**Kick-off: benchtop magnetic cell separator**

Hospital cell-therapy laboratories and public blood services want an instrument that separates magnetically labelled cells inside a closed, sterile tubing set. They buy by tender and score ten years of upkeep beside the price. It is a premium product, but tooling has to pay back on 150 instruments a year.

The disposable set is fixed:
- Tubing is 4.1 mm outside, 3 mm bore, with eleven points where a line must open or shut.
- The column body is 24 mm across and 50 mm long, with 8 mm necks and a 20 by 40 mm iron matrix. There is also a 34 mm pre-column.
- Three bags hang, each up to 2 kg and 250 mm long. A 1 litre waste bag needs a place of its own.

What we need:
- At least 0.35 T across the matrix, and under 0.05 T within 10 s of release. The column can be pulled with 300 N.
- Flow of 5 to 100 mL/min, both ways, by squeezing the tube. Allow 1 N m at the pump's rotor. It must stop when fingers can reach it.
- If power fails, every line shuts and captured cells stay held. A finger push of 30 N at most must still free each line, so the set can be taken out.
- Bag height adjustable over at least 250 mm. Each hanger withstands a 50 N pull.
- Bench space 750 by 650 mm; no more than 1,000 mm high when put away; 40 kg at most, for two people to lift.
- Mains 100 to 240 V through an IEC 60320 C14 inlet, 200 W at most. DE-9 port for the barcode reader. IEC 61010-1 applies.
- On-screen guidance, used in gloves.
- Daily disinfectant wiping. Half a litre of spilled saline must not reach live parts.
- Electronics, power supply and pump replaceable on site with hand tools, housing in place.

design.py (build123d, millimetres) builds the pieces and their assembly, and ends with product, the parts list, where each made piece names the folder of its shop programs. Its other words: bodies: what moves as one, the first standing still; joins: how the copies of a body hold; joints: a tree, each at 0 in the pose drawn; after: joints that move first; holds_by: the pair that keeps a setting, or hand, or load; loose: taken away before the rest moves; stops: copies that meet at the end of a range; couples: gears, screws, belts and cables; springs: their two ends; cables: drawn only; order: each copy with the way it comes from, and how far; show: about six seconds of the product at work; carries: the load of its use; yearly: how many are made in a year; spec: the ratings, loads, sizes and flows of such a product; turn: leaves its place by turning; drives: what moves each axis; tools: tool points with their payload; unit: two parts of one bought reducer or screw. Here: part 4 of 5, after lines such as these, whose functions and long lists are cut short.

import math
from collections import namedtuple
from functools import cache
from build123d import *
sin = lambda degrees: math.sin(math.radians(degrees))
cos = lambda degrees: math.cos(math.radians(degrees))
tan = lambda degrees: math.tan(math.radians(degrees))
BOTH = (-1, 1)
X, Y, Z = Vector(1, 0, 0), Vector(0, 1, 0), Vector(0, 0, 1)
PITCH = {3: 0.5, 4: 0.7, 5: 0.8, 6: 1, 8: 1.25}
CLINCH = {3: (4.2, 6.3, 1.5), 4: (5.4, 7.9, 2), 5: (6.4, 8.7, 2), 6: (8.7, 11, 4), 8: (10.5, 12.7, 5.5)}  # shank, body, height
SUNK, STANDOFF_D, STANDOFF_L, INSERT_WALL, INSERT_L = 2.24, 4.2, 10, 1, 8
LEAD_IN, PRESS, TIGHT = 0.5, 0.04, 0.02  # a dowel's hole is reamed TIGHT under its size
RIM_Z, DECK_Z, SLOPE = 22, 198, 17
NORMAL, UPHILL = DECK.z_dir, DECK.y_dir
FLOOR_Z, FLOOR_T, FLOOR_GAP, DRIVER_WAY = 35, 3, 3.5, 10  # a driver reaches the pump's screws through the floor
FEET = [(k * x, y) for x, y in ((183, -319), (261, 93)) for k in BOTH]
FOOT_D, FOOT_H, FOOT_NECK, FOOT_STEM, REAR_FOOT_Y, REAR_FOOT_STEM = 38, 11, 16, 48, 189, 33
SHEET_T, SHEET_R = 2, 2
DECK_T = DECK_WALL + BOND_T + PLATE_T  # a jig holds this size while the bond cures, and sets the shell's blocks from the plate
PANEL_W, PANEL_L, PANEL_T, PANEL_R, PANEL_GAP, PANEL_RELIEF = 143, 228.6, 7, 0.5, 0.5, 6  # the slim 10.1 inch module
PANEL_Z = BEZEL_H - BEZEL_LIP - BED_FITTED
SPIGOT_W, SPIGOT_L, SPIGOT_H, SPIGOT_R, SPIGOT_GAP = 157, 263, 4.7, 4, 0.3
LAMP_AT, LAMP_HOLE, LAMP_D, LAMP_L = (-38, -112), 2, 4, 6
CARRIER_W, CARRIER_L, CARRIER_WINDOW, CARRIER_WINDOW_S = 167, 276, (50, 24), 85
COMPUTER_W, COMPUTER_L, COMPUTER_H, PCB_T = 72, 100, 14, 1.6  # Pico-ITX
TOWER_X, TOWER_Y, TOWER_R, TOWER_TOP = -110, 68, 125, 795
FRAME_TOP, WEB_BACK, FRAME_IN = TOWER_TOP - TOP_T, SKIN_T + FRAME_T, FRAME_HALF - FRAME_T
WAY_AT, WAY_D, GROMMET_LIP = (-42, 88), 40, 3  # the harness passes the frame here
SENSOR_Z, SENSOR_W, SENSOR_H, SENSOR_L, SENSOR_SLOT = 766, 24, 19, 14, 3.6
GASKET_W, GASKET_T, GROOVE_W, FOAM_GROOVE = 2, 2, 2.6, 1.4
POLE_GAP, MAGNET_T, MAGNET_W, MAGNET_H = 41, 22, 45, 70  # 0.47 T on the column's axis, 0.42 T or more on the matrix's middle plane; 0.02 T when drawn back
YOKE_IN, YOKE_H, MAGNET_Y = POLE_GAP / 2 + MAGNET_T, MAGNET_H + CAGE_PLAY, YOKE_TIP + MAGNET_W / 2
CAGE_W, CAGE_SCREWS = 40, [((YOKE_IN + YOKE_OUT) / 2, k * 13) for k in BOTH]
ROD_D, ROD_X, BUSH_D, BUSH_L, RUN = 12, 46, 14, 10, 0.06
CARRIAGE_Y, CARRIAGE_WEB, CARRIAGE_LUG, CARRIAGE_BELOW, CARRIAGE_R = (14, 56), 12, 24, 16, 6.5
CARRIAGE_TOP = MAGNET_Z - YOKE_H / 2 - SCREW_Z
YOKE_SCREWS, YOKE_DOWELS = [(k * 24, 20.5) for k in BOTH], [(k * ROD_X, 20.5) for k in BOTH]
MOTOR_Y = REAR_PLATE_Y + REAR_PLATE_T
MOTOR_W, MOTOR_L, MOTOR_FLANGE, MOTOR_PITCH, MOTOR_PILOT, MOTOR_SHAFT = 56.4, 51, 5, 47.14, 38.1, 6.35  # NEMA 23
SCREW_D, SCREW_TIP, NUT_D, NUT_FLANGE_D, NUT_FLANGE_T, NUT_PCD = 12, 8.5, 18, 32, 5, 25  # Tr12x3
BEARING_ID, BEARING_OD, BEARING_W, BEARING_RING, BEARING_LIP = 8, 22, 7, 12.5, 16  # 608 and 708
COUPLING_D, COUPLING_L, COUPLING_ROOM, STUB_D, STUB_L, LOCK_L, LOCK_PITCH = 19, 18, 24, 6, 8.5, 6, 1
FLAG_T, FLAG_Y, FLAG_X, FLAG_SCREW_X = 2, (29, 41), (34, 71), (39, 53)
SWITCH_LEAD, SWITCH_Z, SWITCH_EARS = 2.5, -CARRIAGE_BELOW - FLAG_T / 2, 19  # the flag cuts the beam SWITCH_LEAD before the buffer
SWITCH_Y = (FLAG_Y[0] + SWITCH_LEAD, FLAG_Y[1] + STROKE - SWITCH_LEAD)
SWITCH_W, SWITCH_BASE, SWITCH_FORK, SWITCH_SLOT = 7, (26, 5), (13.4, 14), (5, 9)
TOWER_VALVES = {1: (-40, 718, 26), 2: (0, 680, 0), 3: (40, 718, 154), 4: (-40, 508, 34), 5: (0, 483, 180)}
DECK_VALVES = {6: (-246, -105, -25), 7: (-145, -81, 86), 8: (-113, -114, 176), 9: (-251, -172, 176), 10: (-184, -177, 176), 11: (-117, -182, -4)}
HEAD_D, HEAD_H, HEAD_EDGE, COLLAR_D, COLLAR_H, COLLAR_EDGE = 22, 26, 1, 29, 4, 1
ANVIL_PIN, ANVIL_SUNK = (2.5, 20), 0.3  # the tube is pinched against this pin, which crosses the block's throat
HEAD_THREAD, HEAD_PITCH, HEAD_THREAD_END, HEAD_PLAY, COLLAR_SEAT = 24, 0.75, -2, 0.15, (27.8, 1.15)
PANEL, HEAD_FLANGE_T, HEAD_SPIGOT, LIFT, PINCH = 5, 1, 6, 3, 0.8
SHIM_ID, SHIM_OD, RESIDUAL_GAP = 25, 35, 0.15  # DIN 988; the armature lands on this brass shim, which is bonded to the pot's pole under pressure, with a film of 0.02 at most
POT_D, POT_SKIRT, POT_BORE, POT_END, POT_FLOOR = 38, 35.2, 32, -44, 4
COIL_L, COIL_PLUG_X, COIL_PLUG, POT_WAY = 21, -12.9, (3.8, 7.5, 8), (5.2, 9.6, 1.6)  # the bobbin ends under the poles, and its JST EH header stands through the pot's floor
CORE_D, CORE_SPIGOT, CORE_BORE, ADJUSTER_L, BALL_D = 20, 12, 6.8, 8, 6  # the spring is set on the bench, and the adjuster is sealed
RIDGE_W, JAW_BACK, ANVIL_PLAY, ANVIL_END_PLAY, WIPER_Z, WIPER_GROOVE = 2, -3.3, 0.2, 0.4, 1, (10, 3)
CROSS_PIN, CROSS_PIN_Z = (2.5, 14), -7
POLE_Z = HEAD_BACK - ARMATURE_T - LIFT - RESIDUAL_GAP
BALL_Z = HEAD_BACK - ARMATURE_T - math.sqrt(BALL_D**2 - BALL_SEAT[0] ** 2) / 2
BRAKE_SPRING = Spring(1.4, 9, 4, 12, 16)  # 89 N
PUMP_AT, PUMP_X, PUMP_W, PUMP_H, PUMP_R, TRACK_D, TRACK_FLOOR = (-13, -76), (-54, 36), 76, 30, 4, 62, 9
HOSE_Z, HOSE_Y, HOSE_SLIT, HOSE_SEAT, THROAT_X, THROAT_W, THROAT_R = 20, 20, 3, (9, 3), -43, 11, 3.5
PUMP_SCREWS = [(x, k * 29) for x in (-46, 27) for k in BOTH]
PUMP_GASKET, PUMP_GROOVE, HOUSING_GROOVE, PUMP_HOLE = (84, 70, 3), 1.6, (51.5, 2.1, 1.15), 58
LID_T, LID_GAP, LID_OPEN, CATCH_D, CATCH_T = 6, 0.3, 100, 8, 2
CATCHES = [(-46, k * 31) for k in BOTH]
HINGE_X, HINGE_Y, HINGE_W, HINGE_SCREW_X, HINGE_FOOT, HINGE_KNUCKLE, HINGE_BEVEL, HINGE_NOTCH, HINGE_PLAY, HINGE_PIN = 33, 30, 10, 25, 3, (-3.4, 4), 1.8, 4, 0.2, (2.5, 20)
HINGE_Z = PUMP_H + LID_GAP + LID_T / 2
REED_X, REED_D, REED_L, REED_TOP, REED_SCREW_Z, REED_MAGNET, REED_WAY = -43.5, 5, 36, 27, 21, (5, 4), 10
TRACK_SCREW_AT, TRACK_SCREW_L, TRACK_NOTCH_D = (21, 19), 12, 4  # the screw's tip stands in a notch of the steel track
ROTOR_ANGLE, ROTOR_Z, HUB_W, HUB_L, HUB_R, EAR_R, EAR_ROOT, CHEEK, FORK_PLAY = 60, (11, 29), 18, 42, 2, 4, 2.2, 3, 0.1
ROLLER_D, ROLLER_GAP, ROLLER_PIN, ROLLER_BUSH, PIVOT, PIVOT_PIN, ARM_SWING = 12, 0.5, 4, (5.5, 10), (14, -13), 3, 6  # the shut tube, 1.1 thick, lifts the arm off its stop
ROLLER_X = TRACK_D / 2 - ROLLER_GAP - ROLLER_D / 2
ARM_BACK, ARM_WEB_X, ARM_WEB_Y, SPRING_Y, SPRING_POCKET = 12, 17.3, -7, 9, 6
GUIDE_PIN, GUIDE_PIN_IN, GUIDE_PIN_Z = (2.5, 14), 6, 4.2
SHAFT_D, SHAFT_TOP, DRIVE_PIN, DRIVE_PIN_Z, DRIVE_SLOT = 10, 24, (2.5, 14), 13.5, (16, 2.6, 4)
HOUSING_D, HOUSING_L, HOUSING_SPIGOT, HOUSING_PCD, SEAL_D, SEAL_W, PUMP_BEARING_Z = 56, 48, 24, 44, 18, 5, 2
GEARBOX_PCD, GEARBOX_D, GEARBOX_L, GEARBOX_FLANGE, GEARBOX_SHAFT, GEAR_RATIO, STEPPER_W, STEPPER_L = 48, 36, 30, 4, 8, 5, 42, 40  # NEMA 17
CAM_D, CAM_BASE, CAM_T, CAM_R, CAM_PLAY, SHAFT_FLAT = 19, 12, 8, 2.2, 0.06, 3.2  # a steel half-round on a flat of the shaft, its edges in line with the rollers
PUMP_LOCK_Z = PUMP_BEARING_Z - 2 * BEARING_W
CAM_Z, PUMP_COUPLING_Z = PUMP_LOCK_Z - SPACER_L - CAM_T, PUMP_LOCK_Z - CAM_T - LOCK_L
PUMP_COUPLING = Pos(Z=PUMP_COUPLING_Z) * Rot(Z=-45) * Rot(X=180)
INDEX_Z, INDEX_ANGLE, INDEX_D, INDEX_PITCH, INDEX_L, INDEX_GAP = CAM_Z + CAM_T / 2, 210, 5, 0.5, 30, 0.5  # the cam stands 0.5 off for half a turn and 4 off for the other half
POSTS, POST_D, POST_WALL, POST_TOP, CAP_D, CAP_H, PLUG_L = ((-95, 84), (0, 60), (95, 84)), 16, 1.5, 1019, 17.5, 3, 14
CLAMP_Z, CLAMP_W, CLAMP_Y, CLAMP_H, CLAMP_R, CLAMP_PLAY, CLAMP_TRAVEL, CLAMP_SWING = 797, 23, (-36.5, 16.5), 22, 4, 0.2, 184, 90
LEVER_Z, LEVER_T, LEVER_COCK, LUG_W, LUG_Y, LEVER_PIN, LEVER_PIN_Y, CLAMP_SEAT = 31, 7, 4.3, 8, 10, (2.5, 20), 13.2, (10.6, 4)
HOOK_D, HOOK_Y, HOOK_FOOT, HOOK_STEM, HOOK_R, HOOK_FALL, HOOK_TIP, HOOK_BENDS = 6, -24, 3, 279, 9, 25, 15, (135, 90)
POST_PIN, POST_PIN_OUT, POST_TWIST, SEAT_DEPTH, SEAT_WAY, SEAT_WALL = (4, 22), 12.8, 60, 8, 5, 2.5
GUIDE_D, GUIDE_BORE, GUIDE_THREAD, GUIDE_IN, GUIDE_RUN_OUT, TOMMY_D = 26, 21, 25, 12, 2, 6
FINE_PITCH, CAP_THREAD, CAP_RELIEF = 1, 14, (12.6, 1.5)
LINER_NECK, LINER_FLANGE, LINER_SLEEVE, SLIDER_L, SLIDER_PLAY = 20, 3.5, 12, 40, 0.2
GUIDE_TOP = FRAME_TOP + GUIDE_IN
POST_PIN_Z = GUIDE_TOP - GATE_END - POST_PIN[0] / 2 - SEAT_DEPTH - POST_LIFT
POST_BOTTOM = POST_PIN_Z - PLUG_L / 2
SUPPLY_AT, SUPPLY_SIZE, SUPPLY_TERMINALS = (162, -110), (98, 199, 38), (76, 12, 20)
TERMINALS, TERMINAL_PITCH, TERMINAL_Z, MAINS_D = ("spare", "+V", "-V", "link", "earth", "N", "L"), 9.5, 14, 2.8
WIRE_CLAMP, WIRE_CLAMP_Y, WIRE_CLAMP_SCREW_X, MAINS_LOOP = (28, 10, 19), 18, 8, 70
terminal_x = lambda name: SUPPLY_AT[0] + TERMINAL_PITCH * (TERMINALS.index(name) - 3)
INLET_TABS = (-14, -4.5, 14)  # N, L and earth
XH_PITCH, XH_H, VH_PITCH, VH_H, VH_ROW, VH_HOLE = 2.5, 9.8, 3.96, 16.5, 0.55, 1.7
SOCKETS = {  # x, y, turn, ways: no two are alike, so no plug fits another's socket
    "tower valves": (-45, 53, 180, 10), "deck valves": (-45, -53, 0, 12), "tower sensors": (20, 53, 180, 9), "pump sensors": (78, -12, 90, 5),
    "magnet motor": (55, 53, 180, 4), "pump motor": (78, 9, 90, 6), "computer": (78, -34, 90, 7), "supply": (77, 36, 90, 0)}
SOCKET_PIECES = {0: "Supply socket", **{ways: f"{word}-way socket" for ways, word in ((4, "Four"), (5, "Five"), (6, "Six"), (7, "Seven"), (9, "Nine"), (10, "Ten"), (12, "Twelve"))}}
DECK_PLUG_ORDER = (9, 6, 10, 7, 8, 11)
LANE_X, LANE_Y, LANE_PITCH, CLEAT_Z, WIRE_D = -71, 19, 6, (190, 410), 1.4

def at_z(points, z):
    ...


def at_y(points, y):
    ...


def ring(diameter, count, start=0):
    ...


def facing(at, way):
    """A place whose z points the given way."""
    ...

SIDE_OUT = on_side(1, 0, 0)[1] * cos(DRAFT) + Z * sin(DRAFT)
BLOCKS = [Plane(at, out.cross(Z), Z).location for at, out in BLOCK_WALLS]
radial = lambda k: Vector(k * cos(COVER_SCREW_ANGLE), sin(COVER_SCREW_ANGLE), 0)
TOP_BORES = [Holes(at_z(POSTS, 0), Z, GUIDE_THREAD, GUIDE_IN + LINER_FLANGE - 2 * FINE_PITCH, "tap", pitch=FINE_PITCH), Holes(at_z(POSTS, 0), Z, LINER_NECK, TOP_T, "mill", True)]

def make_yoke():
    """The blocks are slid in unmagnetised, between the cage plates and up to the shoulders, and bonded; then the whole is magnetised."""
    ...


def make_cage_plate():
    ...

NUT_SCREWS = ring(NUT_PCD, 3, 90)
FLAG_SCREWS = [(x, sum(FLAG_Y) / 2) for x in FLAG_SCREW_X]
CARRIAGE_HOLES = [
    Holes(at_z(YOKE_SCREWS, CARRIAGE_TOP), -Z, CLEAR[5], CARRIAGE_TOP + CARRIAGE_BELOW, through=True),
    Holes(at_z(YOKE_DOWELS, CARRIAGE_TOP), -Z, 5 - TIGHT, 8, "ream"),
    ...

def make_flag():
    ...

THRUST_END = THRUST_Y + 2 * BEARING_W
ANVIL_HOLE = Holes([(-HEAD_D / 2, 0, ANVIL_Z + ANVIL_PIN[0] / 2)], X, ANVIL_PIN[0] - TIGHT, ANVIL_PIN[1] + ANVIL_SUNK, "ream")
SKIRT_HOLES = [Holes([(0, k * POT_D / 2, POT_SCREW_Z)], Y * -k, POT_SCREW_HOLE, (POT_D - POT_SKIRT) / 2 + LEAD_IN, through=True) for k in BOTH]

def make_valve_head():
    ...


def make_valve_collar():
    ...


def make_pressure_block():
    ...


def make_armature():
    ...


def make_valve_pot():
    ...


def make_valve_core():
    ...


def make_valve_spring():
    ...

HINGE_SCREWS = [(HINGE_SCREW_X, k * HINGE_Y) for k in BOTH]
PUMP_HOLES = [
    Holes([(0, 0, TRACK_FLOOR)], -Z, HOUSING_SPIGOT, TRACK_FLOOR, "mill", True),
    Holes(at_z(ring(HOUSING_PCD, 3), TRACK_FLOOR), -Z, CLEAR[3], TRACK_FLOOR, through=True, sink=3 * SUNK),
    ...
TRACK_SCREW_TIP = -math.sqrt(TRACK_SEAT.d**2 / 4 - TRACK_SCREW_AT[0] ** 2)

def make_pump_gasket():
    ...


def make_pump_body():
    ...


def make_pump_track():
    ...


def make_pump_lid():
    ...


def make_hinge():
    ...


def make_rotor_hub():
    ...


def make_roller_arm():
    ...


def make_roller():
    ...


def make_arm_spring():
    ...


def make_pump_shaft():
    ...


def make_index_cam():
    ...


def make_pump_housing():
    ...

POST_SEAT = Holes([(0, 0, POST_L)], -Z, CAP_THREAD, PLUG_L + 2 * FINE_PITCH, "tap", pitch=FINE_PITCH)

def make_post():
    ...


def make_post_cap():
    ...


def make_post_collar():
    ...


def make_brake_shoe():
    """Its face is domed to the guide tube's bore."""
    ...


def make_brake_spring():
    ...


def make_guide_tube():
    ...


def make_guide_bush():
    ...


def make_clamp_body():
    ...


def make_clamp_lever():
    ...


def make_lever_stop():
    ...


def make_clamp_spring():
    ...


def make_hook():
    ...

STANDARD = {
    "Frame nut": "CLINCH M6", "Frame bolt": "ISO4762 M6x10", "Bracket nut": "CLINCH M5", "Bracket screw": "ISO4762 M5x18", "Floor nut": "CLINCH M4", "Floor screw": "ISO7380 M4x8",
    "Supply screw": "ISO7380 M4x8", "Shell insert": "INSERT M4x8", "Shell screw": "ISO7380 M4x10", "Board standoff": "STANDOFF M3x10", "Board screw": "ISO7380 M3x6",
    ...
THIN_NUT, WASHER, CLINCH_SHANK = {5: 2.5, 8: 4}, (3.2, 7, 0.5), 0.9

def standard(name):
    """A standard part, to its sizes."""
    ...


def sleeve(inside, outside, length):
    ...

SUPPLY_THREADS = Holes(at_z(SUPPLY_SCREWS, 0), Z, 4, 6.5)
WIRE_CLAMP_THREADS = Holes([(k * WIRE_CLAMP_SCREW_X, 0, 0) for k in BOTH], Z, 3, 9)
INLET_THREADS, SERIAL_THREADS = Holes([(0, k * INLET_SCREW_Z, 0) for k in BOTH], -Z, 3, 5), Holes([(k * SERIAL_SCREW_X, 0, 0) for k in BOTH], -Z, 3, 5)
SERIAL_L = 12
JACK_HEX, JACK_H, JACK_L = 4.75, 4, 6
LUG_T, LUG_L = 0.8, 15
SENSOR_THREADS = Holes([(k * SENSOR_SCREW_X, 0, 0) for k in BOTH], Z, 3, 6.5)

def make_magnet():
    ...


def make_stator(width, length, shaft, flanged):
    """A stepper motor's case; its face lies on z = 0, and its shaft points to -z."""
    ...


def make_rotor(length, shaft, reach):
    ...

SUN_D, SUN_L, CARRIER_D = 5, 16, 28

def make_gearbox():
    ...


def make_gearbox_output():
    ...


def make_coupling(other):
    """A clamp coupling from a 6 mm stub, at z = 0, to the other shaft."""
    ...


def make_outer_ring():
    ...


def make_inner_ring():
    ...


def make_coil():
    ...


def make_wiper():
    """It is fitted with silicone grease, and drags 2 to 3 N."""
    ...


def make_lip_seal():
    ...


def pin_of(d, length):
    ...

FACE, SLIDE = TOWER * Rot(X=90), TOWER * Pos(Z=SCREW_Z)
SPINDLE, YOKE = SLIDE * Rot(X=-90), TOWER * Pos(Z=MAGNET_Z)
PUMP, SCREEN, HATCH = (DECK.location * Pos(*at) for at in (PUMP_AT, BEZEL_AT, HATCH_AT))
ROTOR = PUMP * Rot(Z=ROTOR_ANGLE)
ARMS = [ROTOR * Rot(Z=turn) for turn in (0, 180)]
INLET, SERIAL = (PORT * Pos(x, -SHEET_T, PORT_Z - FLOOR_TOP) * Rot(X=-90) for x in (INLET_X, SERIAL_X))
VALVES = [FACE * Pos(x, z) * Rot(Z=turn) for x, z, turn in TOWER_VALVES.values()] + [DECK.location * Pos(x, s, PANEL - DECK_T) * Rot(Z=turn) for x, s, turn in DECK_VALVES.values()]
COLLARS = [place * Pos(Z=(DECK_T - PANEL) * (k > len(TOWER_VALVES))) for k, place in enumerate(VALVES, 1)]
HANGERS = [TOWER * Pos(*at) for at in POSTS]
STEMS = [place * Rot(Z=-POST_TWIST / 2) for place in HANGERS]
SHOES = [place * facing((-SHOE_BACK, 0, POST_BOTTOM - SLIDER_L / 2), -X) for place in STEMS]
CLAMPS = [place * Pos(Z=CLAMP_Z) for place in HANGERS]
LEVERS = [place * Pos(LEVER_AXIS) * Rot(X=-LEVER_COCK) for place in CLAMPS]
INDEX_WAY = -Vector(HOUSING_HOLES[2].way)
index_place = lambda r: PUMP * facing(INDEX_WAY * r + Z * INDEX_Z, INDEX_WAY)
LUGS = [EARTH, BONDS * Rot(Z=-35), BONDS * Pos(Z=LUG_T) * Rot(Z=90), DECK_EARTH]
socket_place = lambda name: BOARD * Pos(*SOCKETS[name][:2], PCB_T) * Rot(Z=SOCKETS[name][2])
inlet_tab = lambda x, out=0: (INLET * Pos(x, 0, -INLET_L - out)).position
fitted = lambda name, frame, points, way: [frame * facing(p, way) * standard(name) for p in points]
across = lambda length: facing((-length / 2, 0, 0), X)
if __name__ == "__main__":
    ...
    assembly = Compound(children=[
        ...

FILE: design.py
        *fitted("Lead nut screw", SLIDE, at_y(NUT_SCREWS, CARRIAGE_Y[0] - NUT_FLANGE_T), -Y),  # Lead nut screw
        SLIDE * Pos(Z=-CARRIAGE_BELOW) * make_flag(),  # Flag-1
        *fitted("Flag screw", SLIDE, at_z(FLAG_SCREWS, -CARRIAGE_BELOW - FLAG_T), -Z),  # Flag screw
        YOKE * make_yoke(),  # Yoke-1
        *fitted("Yoke dowel", SLIDE, at_z(YOKE_DOWELS, CARRIAGE_TOP - CARRIAGE_HOLES[1].depth), Z),  # Yoke dowel
        *fitted("Yoke screw", SLIDE, at_z(YOKE_SCREWS, -CARRIAGE_BELOW), -Z),  # Yoke screw
        *[YOKE * Pos(k * (YOKE_IN - MAGNET_T / 2), MAGNET_Y) * make_magnet() for k in BOTH],  # Magnet block
        *[YOKE * Pos(0, MAGNET_Y, j * (YOKE_H + SHEET_T) / 2) * Rot(Z=turn) * make_cage_plate() for j in BOTH for turn in (180, 0)],  # Cage plate
        *[screw for j in BOTH for screw in fitted("Cage screw", YOKE, [(k * x, MAGNET_Y + y, j * (YOKE_H / 2 + SHEET_T)) for k in BOTH for x, y in CAGE_SCREWS], Z * j)],  # Cage screw
        *[place * make_valve_head() for place in VALVES],  # Valve head
        *[place * facing(Vector(ANVIL_HOLE.at[0]) + X * ANVIL_SUNK, X) * standard("Anvil pin") for place in VALVES],  # Anvil pin
        *[place * make_valve_collar() for place in COLLARS],  # Valve collar
        *[place * Pos(Z=COLLAR_SEAT[1] / 2) * standard("Collar seal") for place in COLLARS],  # Collar seal
        *[place * make_pressure_block() for place in VALVES],  # Pressure block
        *[place * Pos(Z=WIPER_Z) * make_wiper() for place in VALVES],  # Wiper
        *[place * Pos(Z=CROSS_PIN_Z) * across(CROSS_PIN[1]) * standard("Cross pin") for place in VALVES],  # Cross pin
        *[place * make_armature() for place in VALVES],  # Armature
        *[place * make_valve_pot() for place in VALVES],  # Valve pot
        *[place * facing(holes.at[0], -holes.way) * standard("Pot screw") for place in VALVES for holes in SKIRT_HOLES],  # Pot screw
        *[place * Pos(Z=POLE_Z) * sleeve(SHIM_ID, SHIM_OD, RESIDUAL_GAP) for place in VALVES],  # Valve shim
        *[place * make_valve_core() for place in VALVES],  # Valve core
        *[place * make_coil() for place in VALVES],  # Valve coil
        *[place * Pos(Z=BALL_Z) * standard("Valve ball") for place in VALVES],  # Valve ball
        *[place * Pos(Z=POT_END + ADJUSTER_L) * make_valve_spring() for place in VALVES],  # Valve spring
        *[place * facing((0, 0, POT_END), -Z) * standard("Adjuster") for place in VALVES],  # Adjuster
        PUMP * make_pump_body(),  # Pump body-1
        PUMP * make_pump_track(),  # Pump track-1
        *fitted("Track screw", PUMP, at_y([TRACK_SCREW_AT], TRACK_SCREW_TIP - TRACK_SCREW_L), -Y),  # Track screw
        PUMP * Pos(Z=(PUMP_GROOVE - GASKET_T) / 2) * make_pump_gasket(),  # Pump gasket-1
        PUMP * Pos(Z=HOUSING_GROOVE[2] / 2) * standard("Housing seal"),  # Housing seal-1
        *fitted("Pump screw", PUMP, at_z(PUMP_SCREWS, -DECK_T), -Z),  # Pump screw
        PUMP * make_pump_housing(),  # Pump housing-1
        *fitted("Housing screw", PUMP, PUMP_HOLES[1].at, Z),  # Housing screw
        PUMP * Pos(Z=TRACK_FLOOR - SEAL_W) * make_lip_seal(),  # Lip seal-1
        *[PUMP * Pos(Z=PUMP_LOCK_Z + k * BEARING_W) * make_outer_ring() for k in range(2)],  # Pump bearing outer ring
        *[PUMP * Pos(Z=PUMP_LOCK_Z + k * BEARING_W) * make_inner_ring() for k in range(2)],  # Pump bearing inner ring
        ROTOR * make_pump_shaft(),  # Pump shaft-1
        ROTOR * Pos(Z=CAM_Z) * make_index_cam(),  # Index cam-1
        PUMP * PUMP_COUPLING * make_coupling(GEARBOX_SHAFT),  # Pump coupling-1
        PUMP * Pos(Z=-HOUSING_L) * make_gearbox(),  # Gearbox case-1
        PUMP * Pos(Z=-HOUSING_L) * make_gearbox_output(),  # Gearbox output-1
        PUMP * Pos(Z=-HOUSING_L - GEARBOX_L) * Rot(X=180) * make_stator(STEPPER_W, STEPPER_L, SUN_D, False),  # Pump motor stator-1
        PUMP * Pos(Z=-HOUSING_L - GEARBOX_L) * Rot(X=180) * make_rotor(STEPPER_L, SUN_D, SUN_L),  # Pump motor rotor-1
        *fitted("Gearbox screw", PUMP, at_z(ring(GEARBOX_PCD, 4), -HOUSING_L - GEARBOX_FLANGE), -Z),  # Gearbox screw
        index_place(CAM_D / 2 + INDEX_GAP) * pin_of(INDEX_D, INDEX_L),  # Index sensor-1
        index_place(HOUSING_D / 2) * standard("Index nut"),  # Index nut-1
        ROTOR * make_rotor_hub(),  # Rotor hub-1
        ROTOR * Pos(Z=DRIVE_PIN_Z) * across(DRIVE_PIN[1]) * standard("Drive pin"),  # Drive pin-1
        ROTOR * Pos(Z=ROTOR_Z[1]) * standard("Rotor screw"),  # Rotor screw-1
        *[pin for place in ARMS for pin in fitted("Guide pin", place, [(0, HUB_L / 2 - GUIDE_PIN_IN, HOSE_Z + j * GUIDE_PIN_Z) for j in BOTH], Y)],  # Guide pin
        *[place * make_roller_arm() for place in ARMS],  # Roller arm
        *[place * Pos(*PIVOT, ROTOR_Z[0]) * standard("Pivot pin") for place in ARMS],  # Pivot pin
        *[place * facing((ARM_BACK, SPRING_Y, HOSE_Z), -X) * make_arm_spring() for place in ARMS],  # Arm spring
        *[place * Pos(ROLLER_X, 0, ROTOR_Z[0]) * standard("Roller pin") for place in ARMS],  # Roller pin
        *[place * Pos(ROLLER_X, 0, HOSE_Z) * make_roller() for place in ARMS],  # Roller
        *[place * Pos(ROLLER_X, 0, HOSE_Z - ROLLER_BUSH[1] / 2) * sleeve(ROLLER_PIN + RUN, ROLLER_BUSH[0] + PRESS, ROLLER_BUSH[1]) for place in ARMS],  # Roller bush
        PUMP * Pos(Z=PUMP_H + LID_GAP) * make_pump_lid(),  # Pump lid-1
        *[PUMP * Pos(HINGE_X, k * HINGE_Y, HINGE_Z) * make_hinge() for k in BOTH],  # Hinge
        *fitted("Hinge screw", PUMP, at_z(HINGE_SCREWS, PUMP_H), Z),  # Hinge screw
        *[PUMP * facing((HINGE_X, k * PUMP_W / 2, HINGE_Z), Y * -k) * standard("Hinge pin") for k in BOTH],  # Hinge pin
        *fitted("Keeper", PUMP, at_z(CATCHES, PUMP_H), Z),  # Keeper
        *fitted("Lid magnet", PUMP, at_z(CATCHES, PUMP_H), Z),  # Lid magnet
        PUMP * Pos(REED_X, 0, PUMP_H + LID_GAP) * standard("Switch magnet"),  # Switch magnet-1
        PUMP * Pos(REED_X, 0, REED_TOP - REED_L) * pin_of(REED_D, REED_L),  # Lid switch-1
        PUMP * facing((PUMP_X[0], 0, REED_SCREW_Z), -X) * standard("Lid switch screw"),  # Lid switch screw-1
        *[place * Pos(Z=GUIDE_TOP) * make_guide_tube() for place in HANGERS],  # Guide tube
        *[place * Pos(Z=GUIDE_TOP) * make_guide_bush() for place in HANGERS],  # Guide bush
        *[place * Pos(Z=GUIDE_TOP + LINER_FLANGE / 2) * standard("Post seal") for place in HANGERS],  # Post seal
        *[place * Pos(Z=POST_BOTTOM) * make_post() for place in STEMS],  # Post
        *[place * Pos(Z=POST_BOTTOM) * make_post_collar() for place in STEMS],  # Post collar
        *[place * make_brake_shoe() for place in SHOES],  # Brake shoe
        *[place * Pos(Z=-BRAKE_SPRING.fitted) * make_brake_spring() for place in SHOES],  # Brake spring
        *[place * facing((POST_PIN_OUT, 0, POST_PIN_Z), -X) * standard("Collar pin") for place in STEMS],  # Collar pin
        *[place * Pos(Z=POST_TOP) * make_post_cap() for place in HANGERS],  # Post cap
        *[place * make_clamp_body() for place in CLAMPS],  # Clamp body
        *[place * Pos(0, -LEVER_PIN_Y, -LEVER_T / 2) * make_clamp_lever() for place in LEVERS],  # Clamp lever
        *[place * across(LEVER_PIN[1]) * standard("Lever pin") for place in LEVERS],  # Lever pin
        *[place * Pos(0, HOOK_Y, CLAMP_H - CLAMP_SEAT[1]) * make_clamp_spring() for place in CLAMPS],  # Clamp spring
        *[place * Pos(0, HOOK_Y, CLAMP_H - CLAMP_SEAT[1]) * make_lever_stop() for place in CLAMPS],  # Lever stop
        *[place * Pos(0, HOOK_Y, HOOK_FOOT) * make_hook() for place in CLAMPS],  # Hook
    ])

# ---------------------------------------------------------------- the product

WHITE, LIME, BLACK = "#f4f3ee paint", "#cdd80a paint", "black plastic"
ALUMINIUM, ALUMINIUM_SHEET, ACETAL, IRON, STAINLESS = "aluminium 6061-T6", "aluminium 5052-H32", "acetal (POM)", "mild steel S235", "stainless steel 304"
MADE = {
    "Base shell": ("ABS V0", WHITE), "Shell block": ("ABS", "white plastic"), "Bag bin": ("ABS", BLACK), "Bag lid": ("ABS", WHITE),
    "Floor plate": (IRON, "zinc steel"), "Deck rib": ("steel DC01", "zinc steel"), "Port bracket": ("steel DC01", "zinc steel"), "Deck plate": ("steel DC01", "blackened steel"),
    "Foot bracket": (ALUMINIUM, "black paint"), "Bezel": (ALUMINIUM, LIME), "Screen gasket": ("foam", "black rubber"), "Screen carrier": (ALUMINIUM_SHEET, "aluminium"), "Driver board": ("FR4", "green plastic"),
    "Tower frame": (ALUMINIUM_SHEET, "aluminium"), "Tower front": (ALUMINIUM_SHEET, WHITE), "Rear cover": (ALUMINIUM_SHEET, WHITE), "Top plate": (ALUMINIUM, WHITE), "Cover block": (ALUMINIUM, "aluminium"),
    "Magnet cover": ("ABS", "#cdd80a plastic"), "Cover gasket": ("foam", "grey rubber"), "Column holder": ("PA12", BLACK), "Pre-column holder": ("PA12", BLACK), "Air hood": ("PA12", BLACK),
    "Yoke": (IRON, "nickel"), "Cage plate": (ALUMINIUM_SHEET, "aluminium"), "Carriage": (ALUMINIUM, "aluminium"), "Flag": (ALUMINIUM_SHEET, "aluminium"),
    "Front block": (ALUMINIUM, "aluminium"), "Motor plate": (ALUMINIUM, "aluminium"), "Thrust housing": (ALUMINIUM, "aluminium"),
    "Valve head": (ALUMINIUM, "aluminium"), "Valve collar": (ALUMINIUM, "aluminium"), "Pressure block": (ACETAL, "#d2d4d6 plastic"), "Valve spring": ("spring steel", "steel"),
    **{name: ("free-cutting steel 11SMnPb30", "nickel") for name in ("Armature", "Valve pot", "Valve core")},
    "Pump body": (ACETAL, "#cdd80a plastic"), "Pump lid": ("PC", "clear"), "Hinge": (ALUMINIUM, "aluminium"), "Pump housing": (ALUMINIUM, "aluminium"), "Pump shaft": ("stainless steel 303", "stainless steel"),
    "Rotor hub": (ALUMINIUM, "aluminium"), "Roller arm": (ALUMINIUM, "aluminium"), "Roller": ("stainless steel 303", "stainless steel"), "Arm spring": (STAINLESS, "stainless steel"),
    "Guide tube": (ALUMINIUM, "aluminium"), "Guide bush": (ACETAL, BLACK), "Post": (STAINLESS, "stainless steel"), "Post collar": (ACETAL, BLACK), "Post cap": (ACETAL, BLACK),
    "Clamp body": (ACETAL, BLACK), "Clamp lever": (ALUMINIUM, "black anodised"), "Clamp spring": (STAINLESS, "stainless steel"), "Hook": (STAINLESS, "stainless steel"),
    "Lever stop": (STAINLESS, "stainless steel"), "Board tray": (IRON, "zinc steel"), "Supply tray": (IRON, "zinc steel"), "Bezel gasket": ("foam", "black rubber"), "Pump gasket": ("silicone", "grey rubber"),
    "Tower brace": ("steel DC01", "zinc steel"), "Seam strip": (ALUMINIUM_SHEET, "aluminium"), "Pump track": (STAINLESS, "stainless steel"),
    "Index cam": (IRON, "nickel"), "Brake shoe": (ACETAL, BLACK), "Brake spring": ("spring steel", "steel")}


def thread(d, pitch, start, end, male=True):
    return {"male": male, "d": d, "pitch": pitch, "from": [0, 0, start], "to": [0, 0, end]}


def tapped(holes):
    return [{"male": False, "d": holes.d, "pitch": holes.pitch or PITCH[holes.d], "from": list(p), "to": list(Vector(p) + holes.way * holes.depth)} for p in holes.at]


def bought(name, material, finish, grams, **more):
    return {"bought": name, "material": material, "finish": finish, "grams": grams, **more}


MAGNET_MOTOR, PUMP_DRIVE = "stepper motor NEMA 23, 24 V, 1.5 A, 0.9 N m, shaft cut to 10.5", "stepper motor NEMA 17, 24 V, 1.5 A, 0.4 N m, with planetary gearbox 5:1"
LEAD_SCREW, THRUST_BEARING = "lead screw Tr12x3, stainless, with machined end and bronze flange nut", "angular-contact ball bearing 708, 8x22x7"
SEALANT = "bead of hygienic MS-polymer sealant"
PIECES = {
    **{name: {"folder": name.lower().replace(" ", "_").replace("-", ""), "material": material, "finish": finish} for name, (material, finish) in MADE.items()},
    **{name: {"bought": size} for name, size in STANDARD.items()},
    "Foot": bought("levelling foot 38 mm, M8 x 32, rubber pad", "rubber", "black rubber", 40, threads=[thread(8, PITCH[8], FOOT_NECK, FOOT_STEM)]),
    "Rear foot": bought("levelling foot 38 mm, M8 x 17, rubber pad", "rubber", "black rubber", 35, threads=[thread(8, PITCH[8], FOOT_NECK, REAR_FOOT_STEM)]),
    "Side plug": bought("blanking plug for an 8 mm hole", "LDPE", "white plastic", 0.4),
    "Power supply": bought("enclosed medical power supply, 100-240 V AC to 24 V DC, 200 W, with terminal cover", "aluminium", "aluminium", 770, threads=tapped(SUPPLY_THREADS)),
    "Mains inlet": bought("IEC 60320 C14 inlet, 250 V, with two-pole switch, two fuses T4A and filter", "PA6-GF30 V0", BLACK, 75, threads=tapped(INLET_THREADS)),
    "Serial socket": bought("D-sub DE-9 panel socket", "steel", "nickel", 10, threads=tapped(SERIAL_THREADS)),
    "Jack post": bought("D-sub jack post, M3 to 4-40 UNC", "brass", "nickel", 1, threads=[thread(3, PITCH[3], 0, -JACK_L)]),
    "Foot boss": bought("self-clinching nut M8", "steel", "zinc steel", 4, threads=[thread(8, PITCH[8], -CLINCH_SHANK, CLINCH[8][2], False)]),
    "Toothed washer": bought("toothed lock washer DIN 6798 A4.3", "spring steel", "zinc steel", 0.2),
    "Earth lug": bought("crimp ring terminal M4", "copper", "tin", 1),
    "Wire clamp": bought("screw-down strain relief for three wires", "PA6", "white plastic", 5, threads=tapped(WIRE_CLAMP_THREADS)),
    "Wire tie": bought("cable tie 2.5 mm", "PA6", "white plastic", 0.2),
    "Tower seal": bought(SEALANT, "rubber", "#d6d5d0 rubber", 8),
    "Bin seal": bought(SEALANT, "rubber", "black rubber", 6),
    "Deck bond": bought("gap-filling adhesive, two-part polyurethane resin", "resin", "grey plastic", 75),
    "Top cord": bought("silicone sealing cord 2 mm", "silicone", "grey rubber", 3),
    **{name: bought(f"JST XH {ways}-way header with its keyed plug, 3 A", "PA6", "white plastic", 0.2 * ways) for ways, name in SOCKET_PIECES.items() if ways},
    "Supply socket": bought("JST VH 2-way header with its latching plug, 10 A", "PA6", "white plastic", 2),
    "Touchscreen": bought("10.1 inch TFT display 800 x 1280, 143 x 228.6, with touch glass, 5 V 4 W", "glass", "#35353a plastic", 420),
    "Computer": bought("Pico-ITX single-board computer, 24 V 6 W, with heat sink", "FR4", "green plastic", 140),
    "Power lamp": bought("indicator LED 2 mm with resistor and leads, 24 V", "PC", "dark grey plastic", 0.3),
    "Liquid sensor": bought("ultrasonic bubble sensor for 4.1 mm tubing, 5 V", "ABS", BLACK, 12, threads=tapped(SENSOR_THREADS)),
    "End switch": bought("slotted optical switch, 5 mm, 5 V", "PC", BLACK, 4),
    "Lid switch": bought("reed switch 5 x 36, 24 V 0.5 A, pulls in at 30 AT", "PA6", BLACK, 2),
    "Index sensor": bought("inductive proximity sensor M5 x 30, 24 V, 1 mm on all metals", STAINLESS, "stainless steel", 3, threads=[thread(INDEX_D, INDEX_PITCH, 0, INDEX_L)]),
    "Grommet": bought("snap bushing for a 40 mm hole", "PA6", BLACK, 3),
    "Cable cleat": bought("self-adhesive flat cable clamp", "PA6", "white plastic", 3),
    "Magnet block": bought("neodymium block N45, 70 x 45 x 22, nickel plated", "steel", "nickel", 520),
    "Guide rod": bought("ground stainless shaft 12 h6 x 128", "stainless steel 420", "stainless steel", 113),
    "Slide bush": bought("bronze-backed PTFE plain bush 12x14x10", "phosphor bronze", "bronze", 3),
    "Roller bush": bought("bronze-backed PTFE plain bush 4x5.5x10", "phosphor bronze", "bronze", 0.8),
    "Wiper": bought("pneumatic piston lip seal 16x10x2.5", "rubber FKM", "black rubber", 0.4),
    "Valve shim": bought("brass shim ring DIN 988 25x35x0.15", "brass C260", "brass", 0.6),
    "Buffer": bought("rubber washer 12x20x2", "rubber NBR", "black rubber", 0.5),
    "Lip seal": bought("shaft lip seal 10x18x5", "rubber FKM", "black rubber", 2),
    "Circlip": bought("internal circlip DIN 472 22x1", "spring steel", "blackened steel", 1, flexible=True),
    "Nut spacer": bought("spacer ring 8x12x1.5", "steel", "steel", 0.7),
    "Lead screw": bought(LEAD_SCREW, "stainless steel 303", "stainless steel", 75, threads=[thread(BEARING_ID, LOCK_PITCH, THRUST_END - 1.5, THRUST_END + LOCK_L)]),
    "Lead nut": bought(LEAD_SCREW, "phosphor bronze", "bronze", 45),
    "Thrust bearing outer ring": bought(THRUST_BEARING, "bearing steel 100Cr6", "steel", 8),
    "Thrust bearing inner ring": bought(THRUST_BEARING, "bearing steel 100Cr6", "steel", 4),
    "Pump bearing outer ring": {"bought": "BEARING 608"},
    "Pump bearing inner ring": {"bought": "BEARING 608"},
    "Screw coupling": bought("clamp disc coupling 19 x 18, bores 6 and 6.35", "aluminium", "aluminium", 13),
    "Pump coupling": bought("clamp disc coupling 19 x 18, bores 6 and 8", "aluminium", "aluminium", 12),
    "Magnet motor stator": bought(MAGNET_MOTOR, "steel", "black paint", 510),
    "Magnet motor rotor": bought(MAGNET_MOTOR, "steel", "steel", 160),
    "Pump motor stator": bought(PUMP_DRIVE, "steel", "black paint", 200),
    "Pump motor rotor": bought(PUMP_DRIVE, "steel", "steel", 90),
    "Gearbox case": bought(PUMP_DRIVE, "steel", "steel", 150),
    "Gearbox output": bought(PUMP_DRIVE, "steel", "steel", 75),
    "Valve coil": bought("solenoid coil on its bobbin, 24 V, 5.6 ohm, 440 turns, held at 1.1 W, with 115 C thermal fuse and 2-way header", "copper", "copper", 40)}
PIECES["Valve head"]["threads"] = [thread(HEAD_THREAD, HEAD_PITCH, COLLAR_H, HEAD_THREAD_END)]
PIECES["Top plate"]["threads"] = tapped(TOP_BORES[0])
PIECES["Guide tube"]["threads"] = [thread(GUIDE_THREAD, FINE_PITCH, 0, -GUIDE_IN - GUIDE_RUN_OUT)]
PIECES["Post"]["threads"] = tapped(POST_SEAT)
PIECES["Post cap"]["threads"] = [thread(CAP_THREAD, FINE_PITCH, -PLUG_L, -CAP_RELIEF[1])]
PIECES["Valve collar"]["threads"] = [thread(HEAD_THREAD, HEAD_PITCH, COLLAR_SEAT[1], COLLAR_H, False)]
PIECES["Cover screw"]["finish"] = WHITE
PIECES["Holder screw"]["finish"] = "blackened steel"
PIECES["Keeper"]["finish"] = "nickel"  # plated steel, for the lid's magnets to hold on

point = lambda place, *at: (place * Pos(*at)).position
way = lambda place, local: point(place, *local) - place.position
each = lambda name, last, first=1: [f"{name}-{k}" for k in range(first, last + 1)]
named = lambda k, *names: [f"{name}-{k}" for name in names]
join = lambda how, copies, others: [[a, b, how] for a, b in zip(copies, others if isinstance(others, list) else [others] * len(copies))]
put = lambda copies, side=None, travel=20, **more: {"put": copies if isinstance(copies, list) else [copies], **({"from": side, "travel": travel} if side else {}), **more}
group = lambda name, *steps: {"group": name, "steps": list(steps)}
VALVE_NUMBERS, HANGER_NUMBERS, ARM_NUMBERS = range(1, len(VALVES) + 1), range(1, len(POSTS) + 1), range(1, len(ARMS) + 1)
SOCKET_COPIES = named(1, *SOCKET_PIECES.values())


def valve_steps(k):
    """Builds a valve on the bench and fits it from behind its panel."""
    open_side, along, out = (way(VALVES[k - 1], local) for local in (X, Y, Z))
    return [
        group(f"valve {k}",
              put(f"Valve pot-{k}"), put(f"Valve core-{k}", out, 40), put(f"Valve coil-{k}", out, 45), put(f"Valve shim-{k}", out, 15),
              put(f"Adjuster-{k}", -out, 10), put(f"Valve spring-{k}", out, 32), put(f"Valve ball-{k}", out, 15),
              group(f"plunger {k}", put(f"Pressure block-{k}"), put(f"Wiper-{k}", -out, 16), put(f"Armature-{k}", -out, 10), put(f"Cross pin-{k}", open_side, 16)),
              put(f"@plunger {k}", out, 12), put(f"Valve head-{k}", out, 40), put(f"Anvil pin-{k}", -open_side, 22),
              put(f"Pot screw-{2 * k - 1}", -along, 8), put(f"Pot screw-{2 * k}", along, 8)),
        put(f"@valve {k}", -out, 35), put(f"Collar seal-{k}", out, 30), put(f"Valve collar-{k}", out, 30)]


def arm_steps(k):
    out = way(ARMS[k - 1], X)
    return [
        put(each("Guide pin", 2 * k, 2 * k - 1), way(ARMS[k - 1], Y), 10), put(f"Arm spring-{k}", out, 25),
        group(f"arm {k}", put(f"Roller arm-{k}"), group(f"roller {k}", put(f"Roller-{k}"), put(f"Roller bush-{k}", NORMAL, 12)), put(f"@roller {k}", out, 15), put(f"Roller pin-{k}", NORMAL)),
        put(f"@arm {k}", out, 15), put(f"Pivot pin-{k}", NORMAL)]


def hanger(k):
    """Builds a post into its guide tube on the bench."""
    pin_side = way(STEMS[k - 1], X)
    return group(
        f"guide {k}", put(f"Guide tube-{k}"),
        group(f"post {k}", put(f"Post collar-{k}"), put(f"Post-{k}", Z), put(f"Brake spring-{k}", -pin_side), put(f"Brake shoe-{k}", -pin_side, 8)),
        put(f"@post {k}", Z, 215), put(f"Collar pin-{k}", pin_side, 25),         group(f"bush {k}", put(f"Guide bush-{k}"), put(f"Post seal-{k}", Z, 15)), put(f"@bush {k}", Z, 250))


def clamp_steps(k):
    return [
        group(f"clamp {k}", put(f"Clamp body-{k}"), put(f"Clamp spring-{k}", Z), put(f"Lever stop-{k}", Z), put(f"Clamp lever-{k}", Z, 12), put(f"Lever pin-{k}", X, 25)),
        put(f"@clamp {k}", Z, 230), put(f"Post cap-{k}", Z), put(f"Hook-{k}", Z, 40)]

PUMP_STEPS = [
    put("Pump housing-1"),
    group("pump spindle", put("Pump shaft-1"), put(named(2, "Pump bearing outer ring", "Pump bearing inner ring"), -NORMAL, 38), put(named(1, "Pump bearing outer ring", "Pump bearing inner ring"), -NORMAL, 33)),
    put("@pump spindle", -NORMAL, 76), *[put(copy, -NORMAL, 38) for copy in ("Circlip-2", "Nut spacer-2", "Index cam-1", "Lock nut-2")],
    put("Lip seal-1", NORMAL, 25), put("Drive pin-1", way(ROTOR, X), 35), put("Pump coupling-1", -NORMAL, 25),
    put(named(1, "Gearbox case", "Gearbox output", "Pump motor stator", "Pump motor rotor"), -NORMAL), put(each("Gearbox screw", 4), -NORMAL, 70),
    put("Housing seal-1", NORMAL, 30), put("Pump body-1", NORMAL, 30), put(each("Housing screw", 3), NORMAL, 40), put(each("Keeper", 2), NORMAL, 15),
    put("Pump track-1", NORMAL), put("Track screw-1", -UPHILL, 15),
    put("Lid switch-1", -NORMAL, 30), put("Lid switch screw-1", -X, 10), put("Pump gasket-1", -NORMAL, 123),
    group("rotor", put("Rotor hub-1"), *[step for k in ARM_NUMBERS for step in arm_steps(k)]),
    put("@rotor", NORMAL, 25), put("Rotor screw-1", NORMAL, 15), put(each("Hinge", 2), NORMAL, 5), put(each("Hinge screw", 2), NORMAL),
    group("pump lid", put("Pump lid-1"), put(each("Lid magnet", 2) + ["Switch magnet-1"], -NORMAL, 5)),
    put("@pump lid", NORMAL, 10), put("Hinge pin-1", -UPHILL, 22), put("Hinge pin-2", UPHILL, 22)]

DECK_STEPS = [
    put("Base shell-1"), put(each("Side plug", 2), SIDE_OUT, 8), put("Deck bond-1", in_place="poured"),
    group("deck plate", put("Deck plate-1"), put(each("Bin stud", 8) + ["Deck earth stud-1"], NORMAL, 12)), put("@deck plate", path=[-NORMAL * 10, -Z * 200]),
    *[put(copy, -NORMAL, 10) for copy in ("Earth lug-4", "Toothed washer-3", "Earth nut-3")],
    *[step for k in range(1, len(BLOCKS) + 1) for step in (group(f"block {k}", put(f"Shell block-{k}"), put(f"Shell insert-{k}", -Z, 10)), put(f"@block {k}", -Z, 35))],
    *[step for k in DECK_VALVES for step in valve_steps(k)],
    group("screen", put("Bezel-1"), put(named(1, "Screen gasket", "Bezel gasket"), -NORMAL, 10), put("Touchscreen-1", -NORMAL, 10), put("Power lamp-1", -NORMAL, 10)), put("@screen", NORMAL, 10),
    group("carrier", put("Screen carrier-1"), put(each("Computer standoff", 4), NORMAL, 12), put("Computer-1", -NORMAL, 5), put(each("Computer screw", 4), -NORMAL)),
    put("@carrier", -NORMAL, 60), put(each("Bezel screw", 6), -NORMAL), put("Bag bin-1", -NORMAL, 80), put(each("Bin washer", 8), -NORMAL, 10), put(each("Bin nut", 8), -NORMAL, 10),
    put("Bin seal-1", in_place="poured")]

SLIDE_STEPS = [
    put("Motor plate-1"), put(each("Guide rod", 2), -Y, 15), put(each("Buffer", 4, 3), -Y, 120),
    group("thrust unit", put("Thrust housing-1"),
          group("screw spindle", put("Lead screw-1"), put(named(1, "Thrust bearing outer ring", "Thrust bearing inner ring"), Y, 30), put(named(2, "Thrust bearing outer ring", "Thrust bearing inner ring"), Y, 25)),
          put("@screw spindle", Y, 120), *[put(copy, Y) for copy in named(1, "Circlip", "Nut spacer", "Lock nut")], put("Screw coupling-1", Y, 15)),
    put("@thrust unit", -Y, 130), put(each("Thrust screw", 3), -Y), put(named(1, "Magnet motor stator", "Magnet motor rotor"), Y, 15), put(each("Motor screw", 4), Y, 65),
    group("carriage", put("Carriage-1"), put(each("Slide bush", 2), -Y), put(each("Slide bush", 4, 3), Y), put("Lead nut-1", -Y), put(each("Lead nut screw", 3), -Y),
          put("Flag-1", -Z, 5), put(each("Flag screw", 2), -Z), put(each("Yoke dowel", 2), Z, 10),
          group("magnet", put("Yoke-1"), put(each("Cage plate", 2), -Z, 5), put(each("Cage screw", 4), -Z, 12), put(each("Cage plate", 4, 3), Z, 5), put(each("Cage screw", 8, 5), Z, 12),
                put(each("Magnet block", 2), -Y, 50)),
          put("@magnet", Z, 12), put(each("Yoke screw", 2), -Z, 65)),
    put("@carriage", -Y, 55)]

FRAME_STEPS = [
    put("Tower frame-1"), put(each("Holder nut", 2) + each("Clip nut", 2) + each("Brace nut", 4) + ["Grommet-1"], Y, 150), put(each("Cable cleat", 2), Y, 140),
    put(each("Cover block", 2), -X, 10), put(each("Block screw", 4), X, 15), put(each("Cover block", 4, 3), X, 10), put(each("Block screw", 8, 5), -X, 15),
    put(each("Switch nut", 4), X, 5), put(each("End switch", 2), -X, 10), put(each("Switch screw", 4), -X, 22),
    group("front block", put("Front block-1"), put(each("Buffer", 2), Y, 5)), put("@front block", Y, 150), put(each("Front block screw", 2), -Y, 15)]

ORDER = [
    put("Floor plate-1"), put(each("Frame nut", 6), -Z, 5), put(each("Bracket nut", 2) + each("Tray nut", 8) + each("Foot boss", 4), Z, 5), put("Earth stud-1", -Z),
    *[step for k in range(1, len(FEET) + 1) for step in (group(f"foot {k}", put(f"Foot-{k}"), put(f"Foot nut-{k}", Z, 22)), put(f"@foot {k}", -Z, 15))],
    put("Foot bracket-1", -Z, 45), put(each("Bracket screw", 2), -Z, 25), group("rear foot", put("Rear foot-1"), put("Rear foot nut-1", Z, 16)), put("@rear foot", -Z, 15),
    *[put(copy, Z, 15) for copy in (*named(1, "Earth lug", "Toothed washer", "Earth nut"), *each("Earth lug", 3, 2), *named(2, "Toothed washer", "Earth nut"))],
    group("ports", put("Port bracket-1"), put(each("Floor nut", 8, 7), Z, 5), put(named(1, "Mains inlet", "Serial socket"), -Y, 30), put(each("Port screw", 2) + each("Jack post", 2), Y, 10)),
    put("@ports", Z, 45),
    group("frame", *FRAME_STEPS), put("@frame", Z, 45), put(each("Frame bolt", 6), Z, 15),
    group("brace", put("Tower brace-1"), put(each("Brace nut", 6, 5), path=[X * 3, -Y * 20]), put(each("Brace nut", 8, 7), path=[-X * 3, -Y * 20])),
    put("@brace", -Y, 40), put(each("Brace screw", 4), -Y, 15),
    *[step for k, out in enumerate((-X, X), 1) for step in (
        group(f"rib {k}", put(f"Deck rib-{k}"), put(each("Floor nut", 3 * k, 3 * k - 2), path=[Z * 3, X * 20])),
        put(f"@rib {k}", path=[Z * 5, out * 25, Z * 45]), put(each("Brace screw", 2 * k + 4, 2 * k + 3), out, 15))],
    put(each("Floor screw", 8), -Z, 12),
    group("deck", *DECK_STEPS), put("@deck", Z, 760), put(each("Shell screw", 6), -Z, 15),
    group("pump", *PUMP_STEPS), put("@pump", NORMAL, 128), put(each("Pump screw", 4), -NORMAL),
    group("index", put("Index sensor-1"), put("Index nut-1", way(PUMP, INDEX_WAY), 15)), put("@index", path=[way(PUMP, INDEX_WAY) * 22, -Z * 70, (-80, -50, 0), -Z * 80]),
    group("tower front", put("Tower front-1"), put("Seam strip-1", path=[X * 20, Y * 30]), put("Seam strip-2", path=[-X * 20, Y * 30])),
    put("@tower front", Z, 610), *[step for k in TOWER_VALVES for step in valve_steps(k)],
    put("Liquid sensor-1", -Y, 5), put(each("Sensor screw", 2), Y, 15), put("Pre-column holder-1", -Y, 5), put(each("Clip screw", 2), -Y, 50),
    group("magnet cover", put("Magnet cover-1"), put("Cover gasket-1", Y, 10)), put("@magnet cover", -Y, 5),
    put("Column holder-1", -Y, 55), put(each("Holder screw", 2), -Y, 65),
    group("top", put("Top plate-1"), put("Top cord-1", in_place="wound"), *[step for k in (1, 3) for step in (hanger(k), put(f"@guide {k}", -Z, 250))]), put("@top", Z, 335), put(each("Top screw", 4), -Z, 15),
    hanger(2), put("@guide 2", path=[-Z * 250, Y * 150]),  # it goes in and out alone, through the rear, which frees the way to valves 2 and 5
    group("slide", *SLIDE_STEPS), put("@slide", Y, 200), put(each("Motor plate screw", 2), -X, 15), put(each("Motor plate screw", 4, 3), X, 15),
    group("board tray", put("Board tray-1"), put(each("Board standoff", 6), -Z, 15),
          group("board", put("Driver board-1"), put(SOCKET_COPIES, Z, 5)), put("@board", Z, 10), put(each("Board screw", 6), Z, 10)),
    group("supply tray", put("Supply tray-1"), put("Power supply-1", Z, 10), put(each("Supply screw", 4), -Z, 12), put(each("Wire clamp", 2), Z, 10), put(each("Wire clamp screw", 4), -Z, 12)),
    put("Wire tie-1", in_place="tied"),
    put("@board tray", -Z, 35), put("@supply tray", -Z, 45), put(each("Tray screw", 8), -Z, 12),
    group("rear cover", put("Rear cover-1"), put("Air hood-1", Y, 15)), put("@rear cover", path=[Z * 45, Y * 80]), put(each("Cover screw", 3), radial(-1), 15), put(each("Cover screw", 6, 4), radial(1), 15), put("Tower seal-1", in_place="poured"),
    *[step for k in HANGER_NUMBERS for step in clamp_steps(k)], put("Bag lid-1", NORMAL, 10)]


def cable(d, *corners, finish="grey rubber"):
    """A cable along straight runs, with bends of a little over three diameters."""
    corners = [Vector(c) for c in corners]
    ways = [(b - a).normalized() for a, b in zip(corners, corners[1:])]
    through = [(corners[0], ways[0])]
    for corner, before, after in zip(corners[1:], ways, ways[1:]):
        reach = 3.2 * d * tan(before.get_angle(after) / 2)
        through += [(corner - before * reach, before), (corner + after * reach, after)]
    return {"d": d, "finish": finish, "through": [["frame", [round(v, 2) for v in at], [round(v, 4) for v in heading]] for at, heading in through + [(corners[-1], ways[-1])]]}


def twin(*corners):
    """Two single wires, side by side."""
    corners = [Vector(c) for c in corners]
    ways = [(b - a).normalized() for a, b in zip(corners, corners[1:])]
    side = Plane(corners[0], z_dir=ways[0]).x_dir * (WIRE_D / 2 + 0.1)
    sides = [side]
    for before, after in zip(ways, ways[1:]):
        mitre = before + after
        sides.append(side - before * (side.dot(mitre) / before.dot(mitre)))
        side = sides[-1] - after * sides[-1].dot(after)
    return [cable(WIRE_D, *[corner + aside * k for corner, aside in zip(corners, sides + [side])], finish=colour) for k, colour in zip(BOTH, ("red rubber", "black rubber"))]


def plug(name, z, pin=None):
    """The last two corners of a cable that comes down to its plug from the height z; pin is where its wires lie, counted from 1."""
    ways = SOCKETS[name][3]
    aside = 0 if pin is None else XH_PITCH * (pin - (ways + 1) / 2) if ways else VH_PITCH * (pin - 1.5)
    top = point(socket_place(name), aside, 0, XH_H if ways else VH_H)
    return [Vector(top.X, top.Y, z), top]


def coil_lead(k, reach=6):
    return [point(VALVES[k - 1], COIL_PLUG_X, 0, POT_END + POT_FLOOR - COIL_PLUG[2] - out) for out in (0, reach)]


def from_tower(name, pin, last, column, row):
    """From the last corner in the tower down to the grommet, through a drip loop, and over the board to a plug."""
    x, z = TOWER_X + WAY_AT[0] + column * 5, WAY_AT[1] + row * 5
    end = plug(name, z - 5, pin)
    return [(last.X, last.Y, 185 - 4 * column), (x, last.Y, 125), (x, last.Y, z), (x, -12, z), ((x + end[0].X) / 2, -42, z - 22), (end[0].X, -78, z - 5), *end]


def down_the_tower(name, pin, start, lane, column, row):
    """Across to the frame's left flange, and down its lane."""
    side, top = Vector(TOWER_X + LANE_X, start[-1].Y, start[-1].Z), Vector(TOWER_X + LANE_X, LANE_Y + lane * LANE_PITCH, start[-1].Z - 25)
    return [*start, side, top, *from_tower(name, pin, top, column, row)]


def deck_lead(k):
    start, slot = coil_lead(k), DECK_PLUG_ORDER.index(k)
    z = 66 + 3 * slot
    return twin(start[0], start[0] - NORMAL * (start[0].Z - z) / cos(SLOPE), *plug("deck valves", z, 2 * slot + 1.5))


def beside_bin(name, z, pin=None):
    end = plug(name, z, pin)
    return [(-78, -100, z), (-78, end[0].Y, z), *end]


def mains_wire(name, tab, finish):
    """From the inlet through a service loop and the tray's clamp to a terminal."""
    down, up = inlet_tab(tab, 19), terminal(name, 34)
    top = down.Z + MAINS_LOOP
    return cable(MAINS_D, inlet_tab(tab), down, (down.X, down.Y, top), (up.X, up.Y, top), up, terminal(name), finish=finish)


terminal = lambda name, out=0: Vector(terminal_x(name), SUPPLY_AT[1] + SUPPLY_SIZE[1] / 2 + SUPPLY_TERMINALS[1] + out, FLOOR_Z + TERMINAL_Z)
computer = lambda x, k, out=0: point(SCREEN, x, k * (COMPUTER_L / 2 + out), -DECK_T - STANDOFF_L - 5)
earth = lambda k, out=0: point(LUGS[k], -LUG_L - out, 0, 2)
switch_tail = lambda k: point(SLIDE, FRAME_IN - SWITCH_BASE[1] / 2, SWITCH_Y[k], SWITCH_Z - SWITCH_BASE[0] / 2)
MOTOR_TAIL = point(SLIDE, 0, MOTOR_Y + MOTOR_L - 14, -MOTOR_W / 2)
PUMP_TAIL = point(PUMP, -STEPPER_W / 2, 0, 10 - HOUSING_L - GEARBOX_L - STEPPER_L)
INDEX_TAIL = [point(PUMP, *(INDEX_WAY * (CAM_D / 2 + INDEX_GAP + INDEX_L + out) + Z * INDEX_Z)) for out in (0, 14)]

# Mains, 100 to 240 V, 2.5 A: C14 inlet, two fuses and the two-pole switch, then brown and blue to the supply. Both are tied together at the inlet
#   and clamped to the tray at the supply's covered terminals, so a wire that comes loose stays where it is, and the tray hangs on the clamps.
# Earth: from the inlet to the floor's stud, and from there a wire each to the supply and to the deck plate's stud; a link on the supply earths 0 V.
#   The frame is bolted bare to the floor, and the tower's front, top and rear cover are left unpainted where they bear on it.
# 24 V, 8.4 A: from the supply by red and black 1.5 mm2 to the driver board, behind its 6.3 A fuse; 2.8 A are drawn steadily, and 6.6 A for 60 ms.
#   Valves 1 to 11: one MOSFET, diode and 0.75 A resettable fuse each, 3.8 A for 60 ms to pull in (one at a time); a red and a black wire to a plug on each coil.
#     A duty of 12 % holds: less the drop of diode and fuse that is 0.44 A cold and 0.38 A at 40 K warmer, or 60 and 45 N on the shim against the spring's 20 N.
#     A channel that stays on trips its fuse within 2 s, the coil 10 K warmer, and the valve shuts; the coil's thermal fuse stands behind that.
#   Magnet motor and pump motor, 1.5 A rms a phase: one DRV8461 each (3 A), which loses 1.9 W into the board's planes and runs 50 K warm; four-core leads.
#   Computer and touchscreen, 0.5 A, with the RS-232 link to the controller's MAX232: four-core lead; the screen's flex, the lamp and the DE-9 hang on the computer.
#   Index sensor, 10 mA: three-core lead to an input of the controller.
# 5 V, 1 A: from the converter on the driver board, for the controller, the liquid sensor and both end switches (three-core leads).
# The lid switch lies in the pump driver's enable line, so an open lid stops the pump. The run is halted from the screen; without power the valves shut and the screw holds the magnet.
# The leads to both trays have a loop of 150 mm, so that the trays come out before they are unplugged; only the mains wires are drawn with it
CABLES = [
    mains_wire("L", INLET_TABS[1], "brown rubber"),
    mains_wire("N", INLET_TABS[0], "blue rubber"),
    cable(2.5, inlet_tab(INLET_TABS[2]), inlet_tab(INLET_TABS[2], 18), earth(0, 18), earth(0), finish="green rubber"),
    cable(MAINS_D, earth(1), earth(1, 32), terminal("earth", 44), terminal("earth"), finish="green rubber"),
    cable(WIRE_D, *[terminal(name, out) + Z * 4 for name, out in (("link", 0), ("link", 6), ("earth", 6), ("earth", 0))], finish="tin"),
    cable(2.5, earth(2), earth(2, 22), earth(2, 22) + Z * 30, earth(3, 16) - Z * 80, earth(3, 16), earth(3), finish="green rubber"),
    *[cable(MAINS_D, terminal(name), terminal(name, 34 + 4 * k), (44 - 4 * k, terminal(name, 34 + 4 * k).Y, 46), (44 - 4 * k, -88 + 4 * k, 46), (-90 - 4 * k, -88 + 4 * k, 46), (-90 - 4 * k, -88 + 4 * k, 84 + 4 * k),
            *plug("supply", 84 + 4 * k, 1 + k), finish=colour) for k, (name, colour) in enumerate((("+V", "red rubber"), ("-V", "black rubber")))],
    cable(3, *down_the_tower("tower sensors", 8, [point(FACE, 0, SENSOR_Z), point(FACE, 0, SENSOR_Z, -LANE_Y)], 0, 1, -1)),
    *twin(*down_the_tower("tower valves", 9.5, coil_lead(1), 1, -2, -1)),
    *twin(*down_the_tower("tower valves", 7.5, coil_lead(2), 3, -2, 1)),
    *twin(*down_the_tower("tower valves", 5.5, coil_lead(3, 32), 2, -1, -1)),
    *twin(*down_the_tower("tower valves", 3.5, coil_lead(4), 4, -1, 1)),
    *twin(*down_the_tower("tower valves", 1.5, [*coil_lead(5), coil_lead(5)[1] + Vector(14, 0, -10), coil_lead(5)[1] + Vector(14, 0, -30)], 5, 0, -1)),
    cable(3, switch_tail(0), *from_tower("tower sensors", 5, switch_tail(0), 1, 1)),
    cable(3, switch_tail(1), *from_tower("tower sensors", 2, switch_tail(1), 2, 1)),
    cable(4, MOTOR_TAIL, *from_tower("magnet motor", None, MOTOR_TAIL, 2, -1), finish="black rubber"),
    *[wire for k in DECK_VALVES for wire in deck_lead(k)],
    cable(3.5, PUMP_TAIL, (-78, PUMP_TAIL.Y, PUMP_TAIL.Z), *beside_bin("pump motor", PUMP_TAIL.Z)[1:], finish="black rubber"),
    cable(2.5, *INDEX_TAIL, (INDEX_TAIL[1].X, INDEX_TAIL[1].Y, 93), *beside_bin("pump sensors", 93, 2)),
    *twin(point(PUMP, REED_X, 0, REED_TOP - REED_L), point(PUMP, REED_X, 0, -45), *beside_bin("pump sensors", 99, 4.5)),
    cable(3.5, computer(-18, 1), computer(-18, 1, 115), (56, computer(-18, 1, 115).Y, 185), (56, computer(-18, 1, 115).Y, 54), (56, -78, 54), (-40, -78, 54), *beside_bin("computer", 66)),
    cable(3.5, computer(-4, 1), computer(-4, 1, 125), point(SERIAL, 0, 0, -SERIAL_L - 30), point(SERIAL, 0, 0, -SERIAL_L)),
    cable(1, point(SCREEN, 14, CARRIER_WINDOW_S, PANEL_Z - PANEL_T), computer(14, 1, CARRIER_WINDOW_S - COMPUTER_L / 2), computer(14, 1), finish="#b8741a plastic"),
    cable(2, point(SCREEN, *LAMP_AT, -SPIGOT_H), computer(LAMP_AT[0], -1, -LAMP_AT[1] - COMPUTER_L / 2), computer(-20, -1, 15), computer(-20, -1))]

levers = lambda angle: {f"lever {k}": angle for k in HANGER_NUMBERS}
opened = lambda *numbers: {f"valve {k}": LIFT * (k in numbers) for k in VALVE_NUMBERS}
HOOK_DIP = (0, HOOK_Y - HOOK_R * (1 + 2 * sin(45)) - HOOK_FALL * sin(45), HOOK_FOOT + HOOK_STEM - HOOK_FALL * sin(45))

product = {
    "name": "Benchtop clinical magnetic cell separator",
    "yearly": 150,
    "pieces": PIECES,
